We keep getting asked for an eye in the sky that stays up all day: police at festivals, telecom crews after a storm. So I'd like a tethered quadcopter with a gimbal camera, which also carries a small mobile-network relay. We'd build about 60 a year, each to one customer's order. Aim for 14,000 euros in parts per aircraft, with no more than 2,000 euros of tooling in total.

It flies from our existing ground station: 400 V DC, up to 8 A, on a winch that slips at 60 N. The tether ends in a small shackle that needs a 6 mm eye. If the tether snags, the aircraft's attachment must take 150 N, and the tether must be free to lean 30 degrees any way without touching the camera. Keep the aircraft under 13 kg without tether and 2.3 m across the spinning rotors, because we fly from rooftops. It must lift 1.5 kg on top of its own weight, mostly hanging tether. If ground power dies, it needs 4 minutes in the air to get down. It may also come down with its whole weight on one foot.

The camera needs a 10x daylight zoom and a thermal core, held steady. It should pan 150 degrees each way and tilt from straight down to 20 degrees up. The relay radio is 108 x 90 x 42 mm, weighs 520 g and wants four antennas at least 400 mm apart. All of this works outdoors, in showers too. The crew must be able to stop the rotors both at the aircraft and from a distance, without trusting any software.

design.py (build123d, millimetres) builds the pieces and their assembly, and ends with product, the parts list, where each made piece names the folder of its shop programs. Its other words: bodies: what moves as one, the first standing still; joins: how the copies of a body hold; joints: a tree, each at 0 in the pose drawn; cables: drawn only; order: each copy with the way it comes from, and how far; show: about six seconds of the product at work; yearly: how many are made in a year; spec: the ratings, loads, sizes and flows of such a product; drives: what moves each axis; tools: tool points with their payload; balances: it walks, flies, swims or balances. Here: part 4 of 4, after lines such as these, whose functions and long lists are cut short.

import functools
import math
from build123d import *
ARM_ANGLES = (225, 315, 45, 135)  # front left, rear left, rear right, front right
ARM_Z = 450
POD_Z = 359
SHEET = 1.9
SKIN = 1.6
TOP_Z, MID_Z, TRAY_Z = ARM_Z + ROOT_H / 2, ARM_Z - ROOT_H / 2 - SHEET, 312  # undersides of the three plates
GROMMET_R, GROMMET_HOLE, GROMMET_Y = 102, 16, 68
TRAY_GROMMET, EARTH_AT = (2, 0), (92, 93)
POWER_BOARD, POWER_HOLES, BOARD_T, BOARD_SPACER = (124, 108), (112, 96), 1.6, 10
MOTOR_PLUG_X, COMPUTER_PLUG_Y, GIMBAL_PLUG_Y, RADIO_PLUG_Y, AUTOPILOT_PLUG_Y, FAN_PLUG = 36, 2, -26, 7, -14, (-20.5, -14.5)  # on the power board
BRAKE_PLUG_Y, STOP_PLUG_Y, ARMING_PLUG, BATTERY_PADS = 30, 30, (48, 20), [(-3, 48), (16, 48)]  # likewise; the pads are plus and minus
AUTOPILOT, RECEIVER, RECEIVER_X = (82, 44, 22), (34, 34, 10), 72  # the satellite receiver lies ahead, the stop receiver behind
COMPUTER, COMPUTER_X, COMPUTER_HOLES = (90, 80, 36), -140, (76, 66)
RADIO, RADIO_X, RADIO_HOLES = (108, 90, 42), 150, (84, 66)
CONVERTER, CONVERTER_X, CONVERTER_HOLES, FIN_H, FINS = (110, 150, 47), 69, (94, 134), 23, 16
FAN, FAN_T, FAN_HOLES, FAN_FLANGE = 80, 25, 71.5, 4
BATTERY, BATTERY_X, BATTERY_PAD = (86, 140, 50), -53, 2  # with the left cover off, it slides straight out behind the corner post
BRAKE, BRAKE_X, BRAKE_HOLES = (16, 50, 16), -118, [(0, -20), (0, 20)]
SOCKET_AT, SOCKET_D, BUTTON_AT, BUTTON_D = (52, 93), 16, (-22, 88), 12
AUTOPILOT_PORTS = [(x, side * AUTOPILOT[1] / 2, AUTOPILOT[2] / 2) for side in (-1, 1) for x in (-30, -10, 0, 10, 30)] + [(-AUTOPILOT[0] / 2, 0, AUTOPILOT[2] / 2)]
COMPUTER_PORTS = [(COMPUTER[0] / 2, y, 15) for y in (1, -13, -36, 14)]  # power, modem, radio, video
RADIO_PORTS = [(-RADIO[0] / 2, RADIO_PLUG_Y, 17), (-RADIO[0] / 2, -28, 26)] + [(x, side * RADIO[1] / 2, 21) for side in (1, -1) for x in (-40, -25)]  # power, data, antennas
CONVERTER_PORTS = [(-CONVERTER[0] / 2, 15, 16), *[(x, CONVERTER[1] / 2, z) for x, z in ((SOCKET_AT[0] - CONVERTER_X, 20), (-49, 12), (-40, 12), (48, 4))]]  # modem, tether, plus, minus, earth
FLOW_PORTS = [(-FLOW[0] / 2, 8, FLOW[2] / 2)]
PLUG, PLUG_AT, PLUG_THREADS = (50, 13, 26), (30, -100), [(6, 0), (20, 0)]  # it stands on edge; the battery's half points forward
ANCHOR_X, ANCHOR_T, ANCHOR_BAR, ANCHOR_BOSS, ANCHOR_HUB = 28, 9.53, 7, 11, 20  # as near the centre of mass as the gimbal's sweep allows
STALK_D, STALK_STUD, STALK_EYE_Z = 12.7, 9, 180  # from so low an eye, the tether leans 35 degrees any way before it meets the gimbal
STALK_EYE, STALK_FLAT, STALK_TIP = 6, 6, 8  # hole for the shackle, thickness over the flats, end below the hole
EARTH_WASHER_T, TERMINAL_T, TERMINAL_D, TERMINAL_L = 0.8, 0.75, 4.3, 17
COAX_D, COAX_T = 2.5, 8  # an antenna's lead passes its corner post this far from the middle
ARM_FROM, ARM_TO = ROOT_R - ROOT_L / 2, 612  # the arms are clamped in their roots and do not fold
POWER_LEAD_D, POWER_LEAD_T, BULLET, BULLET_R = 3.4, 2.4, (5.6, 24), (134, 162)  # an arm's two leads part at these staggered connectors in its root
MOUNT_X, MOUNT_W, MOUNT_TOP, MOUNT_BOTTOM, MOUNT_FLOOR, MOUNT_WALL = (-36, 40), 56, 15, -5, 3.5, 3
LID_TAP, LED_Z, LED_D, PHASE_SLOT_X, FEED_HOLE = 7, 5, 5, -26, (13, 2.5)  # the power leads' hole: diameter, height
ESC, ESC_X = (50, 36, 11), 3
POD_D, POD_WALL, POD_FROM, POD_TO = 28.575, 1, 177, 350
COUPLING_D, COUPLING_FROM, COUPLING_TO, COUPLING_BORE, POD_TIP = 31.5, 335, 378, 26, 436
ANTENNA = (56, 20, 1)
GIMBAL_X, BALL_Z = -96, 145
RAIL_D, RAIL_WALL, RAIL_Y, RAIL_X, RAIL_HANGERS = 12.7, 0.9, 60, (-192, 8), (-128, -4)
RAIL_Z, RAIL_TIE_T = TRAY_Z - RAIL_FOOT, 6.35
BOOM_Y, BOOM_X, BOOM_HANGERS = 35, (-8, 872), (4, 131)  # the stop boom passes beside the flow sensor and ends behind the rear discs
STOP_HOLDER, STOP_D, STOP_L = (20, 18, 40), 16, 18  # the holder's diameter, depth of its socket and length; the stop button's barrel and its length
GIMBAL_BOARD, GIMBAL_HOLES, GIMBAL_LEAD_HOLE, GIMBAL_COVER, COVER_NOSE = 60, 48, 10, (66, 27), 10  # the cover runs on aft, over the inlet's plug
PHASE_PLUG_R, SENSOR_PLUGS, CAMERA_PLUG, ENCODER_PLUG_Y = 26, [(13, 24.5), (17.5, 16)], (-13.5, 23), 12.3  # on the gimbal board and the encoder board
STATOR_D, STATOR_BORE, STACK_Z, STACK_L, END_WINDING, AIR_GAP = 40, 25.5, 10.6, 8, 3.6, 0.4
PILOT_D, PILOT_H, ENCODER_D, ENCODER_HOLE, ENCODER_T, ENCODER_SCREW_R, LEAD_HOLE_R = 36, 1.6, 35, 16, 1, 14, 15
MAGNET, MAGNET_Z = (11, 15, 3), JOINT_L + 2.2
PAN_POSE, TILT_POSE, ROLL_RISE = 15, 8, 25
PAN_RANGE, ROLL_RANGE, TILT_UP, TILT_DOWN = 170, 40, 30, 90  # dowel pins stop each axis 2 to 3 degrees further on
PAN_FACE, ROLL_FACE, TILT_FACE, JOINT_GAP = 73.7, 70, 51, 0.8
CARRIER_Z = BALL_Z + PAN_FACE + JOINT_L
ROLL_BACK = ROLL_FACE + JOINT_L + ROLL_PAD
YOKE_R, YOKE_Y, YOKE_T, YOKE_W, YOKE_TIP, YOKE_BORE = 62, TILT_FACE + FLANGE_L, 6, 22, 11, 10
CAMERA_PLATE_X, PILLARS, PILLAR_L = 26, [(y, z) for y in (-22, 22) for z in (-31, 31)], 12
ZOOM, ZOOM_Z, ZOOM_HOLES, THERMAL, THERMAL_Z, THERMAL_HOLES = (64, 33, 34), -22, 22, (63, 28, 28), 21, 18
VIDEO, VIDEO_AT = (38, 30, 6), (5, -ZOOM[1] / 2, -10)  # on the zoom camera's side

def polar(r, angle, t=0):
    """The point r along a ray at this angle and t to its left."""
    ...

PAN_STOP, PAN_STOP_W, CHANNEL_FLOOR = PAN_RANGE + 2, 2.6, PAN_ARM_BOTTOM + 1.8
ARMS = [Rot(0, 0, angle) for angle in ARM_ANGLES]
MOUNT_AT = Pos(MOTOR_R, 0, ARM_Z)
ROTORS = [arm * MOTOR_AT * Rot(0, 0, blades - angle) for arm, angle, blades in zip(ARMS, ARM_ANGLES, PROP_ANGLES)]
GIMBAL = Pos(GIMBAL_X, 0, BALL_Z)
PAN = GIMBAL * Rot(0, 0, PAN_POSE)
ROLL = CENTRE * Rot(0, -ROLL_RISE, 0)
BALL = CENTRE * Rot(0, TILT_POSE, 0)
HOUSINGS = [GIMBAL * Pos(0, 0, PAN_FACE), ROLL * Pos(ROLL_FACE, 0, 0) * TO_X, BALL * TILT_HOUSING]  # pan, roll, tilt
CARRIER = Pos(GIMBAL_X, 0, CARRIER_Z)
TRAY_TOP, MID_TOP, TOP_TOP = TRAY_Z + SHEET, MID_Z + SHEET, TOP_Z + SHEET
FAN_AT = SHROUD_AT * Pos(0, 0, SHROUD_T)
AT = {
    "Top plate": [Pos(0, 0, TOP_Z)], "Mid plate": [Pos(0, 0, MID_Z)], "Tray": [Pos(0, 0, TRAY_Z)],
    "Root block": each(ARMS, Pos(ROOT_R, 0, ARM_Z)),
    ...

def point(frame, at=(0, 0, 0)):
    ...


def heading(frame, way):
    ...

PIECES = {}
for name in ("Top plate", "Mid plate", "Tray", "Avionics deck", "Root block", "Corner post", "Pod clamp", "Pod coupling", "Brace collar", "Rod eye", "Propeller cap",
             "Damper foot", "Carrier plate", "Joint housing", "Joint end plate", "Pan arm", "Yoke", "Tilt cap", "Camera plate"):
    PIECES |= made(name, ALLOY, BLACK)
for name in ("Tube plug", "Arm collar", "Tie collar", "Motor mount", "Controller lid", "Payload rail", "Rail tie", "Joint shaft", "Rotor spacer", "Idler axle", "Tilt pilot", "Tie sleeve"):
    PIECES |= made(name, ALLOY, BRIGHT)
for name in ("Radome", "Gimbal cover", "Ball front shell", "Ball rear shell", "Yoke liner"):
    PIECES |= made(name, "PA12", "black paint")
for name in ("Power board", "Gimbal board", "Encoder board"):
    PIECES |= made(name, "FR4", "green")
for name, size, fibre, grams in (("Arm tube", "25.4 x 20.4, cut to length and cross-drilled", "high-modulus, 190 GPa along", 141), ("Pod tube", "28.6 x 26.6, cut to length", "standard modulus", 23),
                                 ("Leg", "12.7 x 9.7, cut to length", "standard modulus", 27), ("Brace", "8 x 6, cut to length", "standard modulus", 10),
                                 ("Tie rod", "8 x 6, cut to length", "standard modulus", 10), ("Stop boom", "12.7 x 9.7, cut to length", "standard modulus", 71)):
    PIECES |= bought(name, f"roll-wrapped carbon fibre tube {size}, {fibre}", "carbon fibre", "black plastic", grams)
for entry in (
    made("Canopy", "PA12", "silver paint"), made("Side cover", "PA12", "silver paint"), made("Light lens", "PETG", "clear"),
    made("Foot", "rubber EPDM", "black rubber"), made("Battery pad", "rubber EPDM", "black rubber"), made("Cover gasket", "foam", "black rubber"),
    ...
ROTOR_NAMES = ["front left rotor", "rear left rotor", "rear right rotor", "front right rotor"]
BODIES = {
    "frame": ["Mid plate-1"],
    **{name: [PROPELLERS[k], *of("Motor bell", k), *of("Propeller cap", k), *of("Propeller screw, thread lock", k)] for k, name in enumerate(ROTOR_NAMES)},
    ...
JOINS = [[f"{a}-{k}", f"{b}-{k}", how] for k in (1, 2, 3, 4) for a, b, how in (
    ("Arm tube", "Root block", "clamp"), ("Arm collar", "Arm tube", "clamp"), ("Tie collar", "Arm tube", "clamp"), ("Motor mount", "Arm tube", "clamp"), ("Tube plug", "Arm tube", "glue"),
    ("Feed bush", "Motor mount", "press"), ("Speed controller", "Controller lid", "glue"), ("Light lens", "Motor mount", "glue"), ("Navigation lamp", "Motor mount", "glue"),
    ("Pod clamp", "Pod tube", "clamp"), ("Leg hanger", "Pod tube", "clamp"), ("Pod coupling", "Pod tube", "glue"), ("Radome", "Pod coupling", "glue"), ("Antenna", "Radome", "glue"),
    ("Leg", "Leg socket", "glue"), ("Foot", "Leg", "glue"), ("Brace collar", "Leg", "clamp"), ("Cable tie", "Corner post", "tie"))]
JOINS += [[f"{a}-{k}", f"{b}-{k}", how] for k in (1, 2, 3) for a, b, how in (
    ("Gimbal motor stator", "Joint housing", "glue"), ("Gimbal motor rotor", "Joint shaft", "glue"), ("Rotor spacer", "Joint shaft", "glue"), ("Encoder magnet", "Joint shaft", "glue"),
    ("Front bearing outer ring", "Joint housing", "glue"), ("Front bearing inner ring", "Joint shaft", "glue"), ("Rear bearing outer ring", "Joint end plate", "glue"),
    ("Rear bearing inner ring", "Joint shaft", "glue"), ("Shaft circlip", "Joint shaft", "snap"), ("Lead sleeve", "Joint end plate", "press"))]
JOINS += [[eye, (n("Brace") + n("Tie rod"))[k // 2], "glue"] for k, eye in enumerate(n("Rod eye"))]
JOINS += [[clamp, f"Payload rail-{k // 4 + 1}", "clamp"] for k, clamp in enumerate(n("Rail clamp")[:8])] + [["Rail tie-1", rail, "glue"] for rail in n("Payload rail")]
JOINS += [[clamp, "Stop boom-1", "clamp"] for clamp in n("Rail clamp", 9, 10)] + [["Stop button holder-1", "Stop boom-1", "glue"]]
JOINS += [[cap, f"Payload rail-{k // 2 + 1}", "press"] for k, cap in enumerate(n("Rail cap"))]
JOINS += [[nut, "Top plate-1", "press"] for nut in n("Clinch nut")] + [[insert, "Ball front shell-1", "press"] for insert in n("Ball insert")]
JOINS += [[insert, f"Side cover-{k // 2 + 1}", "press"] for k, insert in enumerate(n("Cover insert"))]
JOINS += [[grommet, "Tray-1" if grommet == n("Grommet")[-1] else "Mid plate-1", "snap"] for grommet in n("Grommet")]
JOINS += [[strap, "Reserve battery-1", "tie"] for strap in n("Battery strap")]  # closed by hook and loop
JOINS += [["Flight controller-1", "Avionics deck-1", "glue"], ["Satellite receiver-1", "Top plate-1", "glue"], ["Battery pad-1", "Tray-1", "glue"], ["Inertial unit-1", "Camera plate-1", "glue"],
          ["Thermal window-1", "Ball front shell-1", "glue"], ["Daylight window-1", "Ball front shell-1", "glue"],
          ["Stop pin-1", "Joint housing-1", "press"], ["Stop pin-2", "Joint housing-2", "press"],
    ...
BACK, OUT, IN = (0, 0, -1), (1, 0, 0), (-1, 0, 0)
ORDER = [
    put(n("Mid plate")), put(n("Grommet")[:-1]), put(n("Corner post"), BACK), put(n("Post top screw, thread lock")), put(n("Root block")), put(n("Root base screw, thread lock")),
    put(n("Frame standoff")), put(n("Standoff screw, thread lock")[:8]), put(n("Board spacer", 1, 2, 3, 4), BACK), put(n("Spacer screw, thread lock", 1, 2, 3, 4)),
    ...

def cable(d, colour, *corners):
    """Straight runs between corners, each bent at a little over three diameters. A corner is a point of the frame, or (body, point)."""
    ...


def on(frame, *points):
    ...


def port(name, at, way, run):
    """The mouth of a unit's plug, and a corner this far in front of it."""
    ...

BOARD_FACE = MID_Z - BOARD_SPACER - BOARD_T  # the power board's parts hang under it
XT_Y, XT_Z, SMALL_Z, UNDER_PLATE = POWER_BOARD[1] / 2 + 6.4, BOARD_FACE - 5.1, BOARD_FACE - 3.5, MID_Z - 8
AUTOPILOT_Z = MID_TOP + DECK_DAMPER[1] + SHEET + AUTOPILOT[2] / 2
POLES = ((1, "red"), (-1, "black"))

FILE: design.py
def arm_cables(k):
    arm, mount, (sx, sy) = ARMS[k], ARMS[k] * MOUNT_AT, [math.copysign(1, v) for v in polar(1, ARM_ANGLES[k])]
    inner, outer, cables = ESC_X - ESC[0] / 2, ESC_X + ESC[0] / 2, []
    for pole, colour in POLES:
        x, t = sx * MOTOR_PLUG_X - 3.6 * pole * sy, POWER_LEAD_T * pole
        rise = on(arm, (GROMMET_R, t, XT_Z), (GROMMET_R, t, ARM_Z))
        cables.append(cable(POWER_LEAD_D, colour, (x, sy * (XT_Y - 9), XT_Z), (x, sy * (XT_Y + 26), XT_Z), *rise, *on(mount, (inner, t, 0))))
        cables.append(cable(1, colour, *on(mount, (outer, 1.1 * pole, LED_Z), (MOUNT_X[1] - MOUNT_WALL - 5, 1.1 * pole, LED_Z))))
    signal = port("Flight controller", AUTOPILOT_PORTS[(0 if sx < 0 else 4) + (0 if sy < 0 else 5)], (0, sy, 0), 14)
    cables.append(cable(2, "grey", *signal, *on(arm, (GROMMET_R - 10, 0, AUTOPILOT_Z), (ARM_FROM, 0, ARM_Z + 3)), *on(mount, (inner, 0, 3))))
    cables += [cable(2.2, "black", *on(mount, (inner, t, MOUNT_BOTTOM + ESC[2] - 0.7), (PHASE_SLOT_X - 4.4, t, MOUNT_TOP + 9))) for t in (-2.3, 0, 2.3)]
    aerial, t = port("Relay radio", RADIO_PORTS[2 + (sx < 0) + 2 * (sy > 0)], (0, sy, 0), 14 if sx > 0 else 32), -COAX_T * sx * sy
    along = [] if sx > 0 else [(RADIO_X - 70, sy * 81, 392), (-99, sy * 81, 392)]
    return cables + [cable(COAX_D, "#b5835a", *aerial, *along, *on(arm, (130 if sx > 0 else 140, t, POD_Z), (POD_FROM + 30, t, POD_Z), (POD_FROM + 90, 0, POD_Z), (POD_TIP - 5 - ANTENNA[0], 0, POD_Z)))]


def to_autopilot(k):
    """Up through a side grommet to port k of the flight controller, along the underside of the mid plate."""
    x, y, _ = AUTOPILOT_PORTS[k]
    side = math.copysign(1, y)
    return [(x / 3, side * GROMMET_Y, UNDER_PLATE), (x / 3, side * GROMMET_Y, AUTOPILOT_Z), *port("Flight controller", AUTOPILOT_PORTS[k], (0, side, 0), 6)[::-1]]

def through_tray(dx, dy):
    return [(TRAY_GROMMET[0] + dx, TRAY_GROMMET[1] + dy, z) for z in (TRAY_Z + 66, TRAY_Z - 14)]


def body_cables():
    cables, link, end = [], Vector(*PLUG_AT, TRAY_TOP + PLUG[2] / 2), POWER_BOARD[0] / 2
    half, aft = Vector(PLUG[0] / 2, 0, 0), (0, 1, 0)
    from_pack = lambda x, rise: [(x, -BATTERY[1] / 2, link.Z + rise), (x, link.Y, link.Z + rise), link - half + (0, 0, rise)]
    for (pole, colour), (pad_x, pad_y), (_, brake_y) in zip(POLES, BATTERY_PADS, BRAKE_HOLES):
        tether, outlet = port("Tether converter", CONVERTER_PORTS[1], aft, 0)[0] + (2 * pole, 0), port("Tether converter", CONVERTER_PORTS[2 + (pole < 0)], aft, 17)
        knee, brake = link + half + (26 - 4 * pole, 0, 7 * pole), (-end - 20, -BRAKE_PLUG_Y - 2.5 * pole)
        cables += [cable(2.4, colour, (tether.X, SOCKET_AT[1], TRAY_Z + 14), (tether.X, SOCKET_AT[1], tether.Z), tether),
                   cable(4.6, colour, *outlet, (-5.45 * pole, outlet[1].Y, XT_Z), (-5.45 * pole, XT_Y - 18, XT_Z)),
                   cable(6.3, colour, *from_pack(BATTERY_X + 14, 7 * pole)),
                   cable(6.3, colour, link + half + (0, 0, 7 * pole), knee, (knee.X, knee.Y, 378 + 4 * pole), (pad_x, -pad_y, 380), (pad_x, -pad_y, BOARD_FACE)),
                   cable(2.6, colour, (-end, brake[1], XT_Z), (*brake, XT_Z), (*brake, 385), (BRAKE_X, brake_y, 385), (BRAKE_X, brake_y, TRAY_TOP + BRAKE[2])),
                   cable(2, colour, (end - 3, -RADIO_PLUG_Y + 2.5 * pole, XT_Z), port("Relay radio", RADIO_PORTS[0], IN, 0)[0] + (0, 2.5 * pole))]
    inlet, gimbal_y = Vector(point(CARRIER, (GIMBAL_BOARD / 2 - 1, 0, SHEET + BOARD_SPACER + BOARD_T + 2.1))), 1.25 - GIMBAL_PLUG_Y
    power, modem, radio, _ = [port("Mission computer", at, OUT, 12) for at in COMPUTER_PORTS]
    flow, data, case = port("Flow sensor", FLOW_PORTS[0], IN, 8), port("Tether converter", CONVERTER_PORTS[0], IN, 12), port("Tether converter", CONVERTER_PORTS[4], aft, 0)[0]
    earth, bond = [Vector(point(at, (TERMINAL_L, 0, TERMINAL_D / 2 - 0.4))) for at in AT["Earth terminal"]]
    aerial_z, plug_z, (arming_x, arming_y) = TOP_TOP + RECEIVER[2] - 4, BOARD_FACE - 2.2, ARMING_PLUG
    return cables + [
        cable(2.4, "green", earth, earth - (7.6, 0), *[(x, SOCKET_AT[1] + 4, TRAY_Z + z) for x, z in ((earth.X - 7.6, 34), (SOCKET_AT[0], 34), (SOCKET_AT[0], 14))]),
        cable(2.4, "green", bond, (case.X, bond.Y, bond.Z), case),
        cable(3, "black", (4 - end, power[0].Y, SMALL_Z), power[0]),
        cable(2.6, "black", (4 - end, gimbal_y, SMALL_Z), (-end - 10, gimbal_y, SMALL_Z), (-end - 10, gimbal_y, 385), *through_tray(-2.5, 1.5), inlet + (35, -1.5), inlet + (0, -1.5)),
        cable(2, "grey", *to_autopilot(1)[::-1], (-20, -GROMMET_Y, UNDER_PLATE), (-20, -GROMMET_Y, 398), *through_tray(0, 3.5), inlet + (35, 1.5), inlet + (0, 1.5)),
        cable(2, "grey", *flow, (CONVERTER_X + 10, -20, TRAY_Z - 16), (20, -20, TRAY_Z - 16), *through_tray(2.5, -1)[::-1],
              (-20, GROMMET_Y, 398), (-20, GROMMET_Y, UNDER_PLATE), *to_autopilot(7)),
        cable(2, "yellow", *from_pack(BATTERY_X + 24, 0)),
        cable(2, "yellow", link + (12, 0, PLUG[2] / 2), link + (12, 0, 72), (0, -90, 400), (0, -90, UNDER_PLATE), *to_autopilot(2)),
        cable(2, "grey", (end - 1, -AUTOPILOT_PLUG_Y, plug_z), (end + 10, -AUTOPILOT_PLUG_Y, plug_z), (end + 10, GROMMET_Y - 10, UNDER_PLATE), *to_autopilot(8)),
        cable(2, "grey", (*BUTTON_AT, TRAY_Z + 18), (*BUTTON_AT, 395), (arming_x, -arming_y, 395), (arming_x, -arming_y, BOARD_FACE - 4.2)),
        cable(2, "grey", point(AT["Stop button"][0], (0, 0, STOP_L)), (-20, BOOM_Y, RAIL_Z), (-20, BOOM_Y + 9, TRAY_Z - 5.5), (-20, 74, TRAY_Z - 5.5), (-50, 90, TRAY_Z - 5.5),
              (-50, 90, TRAY_Z + 30), (BUTTON_AT[0] - 3, BUTTON_AT[1], TRAY_Z + 30), (BUTTON_AT[0] - 3, BUTTON_AT[1], TRAY_Z + 18)),
        cable(2, "grey", (RECEIVER_X + RECEIVER[0] / 2, -10, aerial_z), (100, -10, aerial_z), (100, -50, 452), (100, -50, plug_z), (end + 20, -50, plug_z),
              (end + 14, -STOP_PLUG_Y, plug_z), (end - 1, -STOP_PLUG_Y, plug_z)),
        cable(2, "grey", (COMPUTER_X + 28, 0, MID_Z), (COMPUTER_X + 28, 0, AUTOPILOT_Z), port("Flight controller", AUTOPILOT_PORTS[10], IN, 0)[0]),
        cable(1.6, "black", (RECEIVER[0] / 2 - RECEIVER_X, 0, aerial_z), (-30, 0, aerial_z), (-30, 0, AUTOPILOT_Z + AUTOPILOT[2] / 2)),
        cable(1.6, "red", (CONVERTER_X - FAN / 2 + 0.2, 0, 376), (FAN_PLUG[0], -FAN_PLUG[1], 376), (FAN_PLUG[0], -FAN_PLUG[1], BOARD_FACE - 4.2)),
        cable(3, "blue", *radio, (-end, radio[0].Y, 400), (end, -RADIO_PORTS[1][1], 400), *port("Relay radio", RADIO_PORTS[1], IN, 10)[::-1]),
        cable(3, "blue", *modem, modem[1] - (0, 0, 26), (data[1].X, data[1].Y, 382), *data[::-1])]


def gimbal_cables():
    """Five leads side by side, down the pan shaft and along the arm's channel; four go on through the roll shaft, round the yoke and through the tilt shaft."""
    phases, sensor, supply, coax = 1.7, 1.7, 1.9, 1.3  # three wires of 0.8, eight of 0.5, four of 0.8, and the video's
    board, top = CARRIER_Z + SHEET + BOARD_SPACER + BOARD_T - BALL_Z, CARRIER_Z + SHEET + GIMBAL_COVER[1] - SKIN - 1.2 - BALL_Z
    lane, pad, rise, shaft_end = CHANNEL_FLOOR + 1.7, ROLL_BACK - 1.6, math.radians(ROLL_RISE), MAGNET_Z + MAGNET[2]
    low, over, imu_x, zoom_top = shaft_end + 2.3, pad - ROLL_FACE, CAMERA_PLATE_X + SHEET + 2.5, ZOOM_Z + ZOOM[2] / 2
    windings, plug_in, plug_out = (-LEAD_HOLE_R, 0, STACK_Z + STACK_L + END_WINDING), (0, -ENCODER_PLUG_Y, over), (0, ENCODER_PLUG_Y, over)
    riding = lambda body, frame, *points: [(body, at) for at in on(frame, *points)]
    plug = lambda x, y: on(GIMBAL, (x, y, board + 4.2), (x, y, top))

    def to_roll(y, start=top):
        return [*on(PAN, (-0.5, y, start)), *riding("pan link", PAN, (-0.5, y, lane)), *riding("pan link", ROLL, (pad, y, (lane - pad * math.sin(rise)) / math.cos(rise)))]

    def to_tilt(z):
        r, side = YOKE_R + 1.2, YOKE_Y + 1.25
        return riding("roll link", ROLL, (r, -1, z), *[(*polar(r, angle), z) for angle in range(8, 65, 8)], (22, side, z), (-1, side, z))

    through = lambda y, z, start=top: [*to_roll(y, start), *riding("pan link", ROLL, (pad, y, 0)), *to_tilt(z)]
    video, board_y = port("Mission computer", COMPUTER_PORTS[3], OUT, 10), VIDEO_AT[1]
    return [cable(d, "black", *corners) for d, corners in (
        (phases, [*plug(0, PHASE_PLUG_R), *on(HOUSINGS[0], (-2.7, 0, top - PAN_FACE), (-2.7, 0, low), (-LEAD_HOLE_R, 0, low), windings)]),
        (sensor, [*plug(*SENSOR_PLUGS[0]), *on(HOUSINGS[0], (2.5, 0, top - PAN_FACE), (2.5, 0, low), (0, -ENCODER_PLUG_Y, low))]),
        (phases, [*plug(0, -PHASE_PLUG_R), *to_roll(0), *riding("pan link", HOUSINGS[1], (-LEAD_HOLE_R, 0, over), windings)]),
        (sensor, [*plug(*SENSOR_PLUGS[1]), *to_roll(-1.75), *riding("pan link", HOUSINGS[1], (-12, -1.75, over), plug_in)]),
        (sensor, [*riding("pan link", HOUSINGS[1], plug_out, (2.4, 0, over)), *to_tilt(-2.85), *riding("ball", HOUSINGS[2], (2.4, 0, over), plug_in)]),
        (sensor, [*riding("ball", HOUSINGS[2], plug_out), *riding("ball", BALL, (20, 7, 1.5), (imu_x, 7, 1.5), (imu_x, 7, ZOOM_Z + 8))]),
        (phases, [*plug(-PHASE_PLUG_R, 0), *through(-3.5, 2.85), *riding("ball", HOUSINGS[2], (-1.5, -1.5, low), (-LEAD_HOLE_R, 0, low), windings)]),
        (supply, [*plug(*CAMERA_PLUG), *through(1.85, -0.95), *riding("ball", BALL, (1.5, board_y, -0.5))]),
        (coax, [*video, (video[1].X, video[1].Y, 385), *through_tray(0, -3.5), *on(GIMBAL, (72, 0, board + 5.4)), *through(3.5, 0.95, board + 5.4), *riding("ball", BALL, (-1, board_y, 2))]),
        (supply, riding("ball", BALL, (12, board_y, 2), (12, -6, 2), (12, -6, zoom_top))),
        (supply, riding("ball", BALL, (-8, board_y, 0), (-8, -6, 0), (-8, -6, THERMAL_Z - THERMAL[2] / 2))))]


# Rails
#   400 V, 8 A      ground station, tether, tether socket, converter (fused); the ground station has the earth-fault trip and the switch for this rail
#   earth           tether socket to a stud on the tray, and from there to the converter's case; the tether's strain relief is shackled to the stalk
#   50 V, 60 A      converter, which limits its current, to the power board's bus through an ideal diode, 10 AWG; hover takes 28 A
#   44.4 V, 130 A peak   reserve battery to the bus through an ideal diode of its own, 8 AWG. It gives what a peak asks over 60 A, and all when the tether fails;
#                   the bus tops it up through 16 ohm, a diode and a fuse, and its protection board opens on a short
#   motor rail, 128 A peak   bus, through the power board's stop switch (four transistors), to each speed controller: 32 A peak, 14 AWG
#   brake           above 54 V the power board switches the 2.2 ohm resistor across the bus, which takes 1.3 kW from the slowing rotors
#   50 V, 3 A       fused to the relay radio
#   12 V, 5 A       power board: mission computer, fan, stop receiver, and gimbal board behind a filter
#   5 V, 5 A        power board: flight controller, which feeds the satellite receiver and the flow sensor
#   5 V, 2 A and 3.3 V, 0.6 A   gimbal board: thermal camera, through the video board; controller, encoders and inertial unit
# Drivers and inputs
#   stop            the arming button, the boom's stop button (spliced into the arming button's lead) and the stop receiver's contact lie in series and hold the stop switch on. Each cuts all four rotors from converter and battery,
#                   with no software between. The aircraft is armed with the hand-held stop pressed, which is released from outside the rotors' reach
#   rotor motors    60 A speed controller under each, three leads; sensorless, no holding brake. Its grey lead comes from the flight controller, and it feeds the lamp
#   gimbal motors   a 2.5 A bridge each on the gimbal board; its commands come by the grey lead from the flight controller
#   gimbal sensors  SPI: the pan encoder on a plug of its own; roll encoder, tilt encoder and inertial unit in a chain, where each board takes one select line and passes on the rest
#   battery         thermistor and cell voltages to the flight controller by the yellow lead, through the connector's signal pins; after a flight on it, it is charged off the aircraft
#   data            both cameras to the video board, and by one coaxial lead to the mission computer; from there to the radio, the converter's tether modem and the flight controller
# Where they leave the tilt shaft for the ball's inside, a plug of soft silicone closes the bore
CABLES = [*[lead for k in range(4) for lead in arm_cables(k)], *body_cables(), *gimbal_cables()]

product = {
    "name": "Tethered quadcopter drone with gimbal camera",
    "yearly": 60,
    "pieces": PIECES,
    "bodies": BODIES,
    "joins": JOINS,
    "joints": [
        *[{"name": name, "type": "hinge", "on": "frame", "moves": name, "at": point(ROTORS[k]), "axis": [0, 0, 1]} for k, name in enumerate(ROTOR_NAMES)],
        {"name": "fan", "type": "hinge", "on": "frame", "moves": "fan rotor", "at": point(FAN_AT), "axis": [0, 0, 1]},
        {"name": "pan", "type": "hinge", "on": "frame", "moves": "pan link", "at": point(HOUSINGS[0]), "axis": [0, 0, 1], "range": [-PAN_RANGE - PAN_POSE, PAN_RANGE - PAN_POSE]},
        {"name": "roll axis", "type": "hinge", "on": "pan link", "moves": "roll link", "at": point(HOUSINGS[1]), "axis": heading(ROLL, OUT), "range": [-ROLL_RANGE, ROLL_RANGE]},
        {"name": "tilt", "type": "hinge", "on": "roll link", "moves": "ball", "at": point(HOUSINGS[2]), "axis": heading(PAN, (0, 1, 0)), "range": [-TILT_DOWN - TILT_POSE, TILT_UP - TILT_POSE]},
    ],
    "drives": [
        *[{"joint": name, "by": [f"Motor stator-{k + 1}", f"Motor bell-{k + 1}"], "rated": 1.4, "peak": 2.4, "speed": 22800} for k, name in enumerate(ROTOR_NAMES)],
        {"joint": "fan", "by": ["Fan frame-1", "Fan rotor-1"], "rated": 0.004, "peak": 0.008, "speed": 18000},
        *[{"joint": name, "by": [f"Gimbal motor stator-{k + 1}", f"Gimbal motor rotor-{k + 1}"], "rated": 0.1, "peak": 0.2, "speed": 120} for k, name in enumerate(("pan", "roll axis", "tilt"))],
    ],
    "tools": [{"on": "Payload rail-1", "at": [0, -RAIL_Y, RAIL_Z], "payload_kg": 1.5}],
    "balances": True,
    "cables": CABLES,
    "order": ORDER,
    "show": [{"move": {**{name: turns * (-360, 360)[k % 2] for k, name in enumerate(ROTOR_NAMES)}, "fan": turns * 360, "pan": pan, "roll axis": roll, "tilt": tilt}, "seconds": 1.5, "steady": True}
             for turns, pan, roll, tilt in ((3, 90, 0, -35), (6, 20, 25, -90), (9, -100, -25, -30), (12, 0, 0, 0))],
    "spec": {"grams": 10740, "volts": 400, "watts": 1400, "use": "outdoor",
             "loads": [{"on": "Motor mount-1", "newtons": 73, "way": [0, 0, 1], "at": point(ROTORS[0])},
                       {"on": "Tether stalk-1", "newtons": 150, "way": [0, 0, -1], "at": [ANCHOR_X, 0, STALK_EYE_Z - STALK_EYE / 2]}]},
}
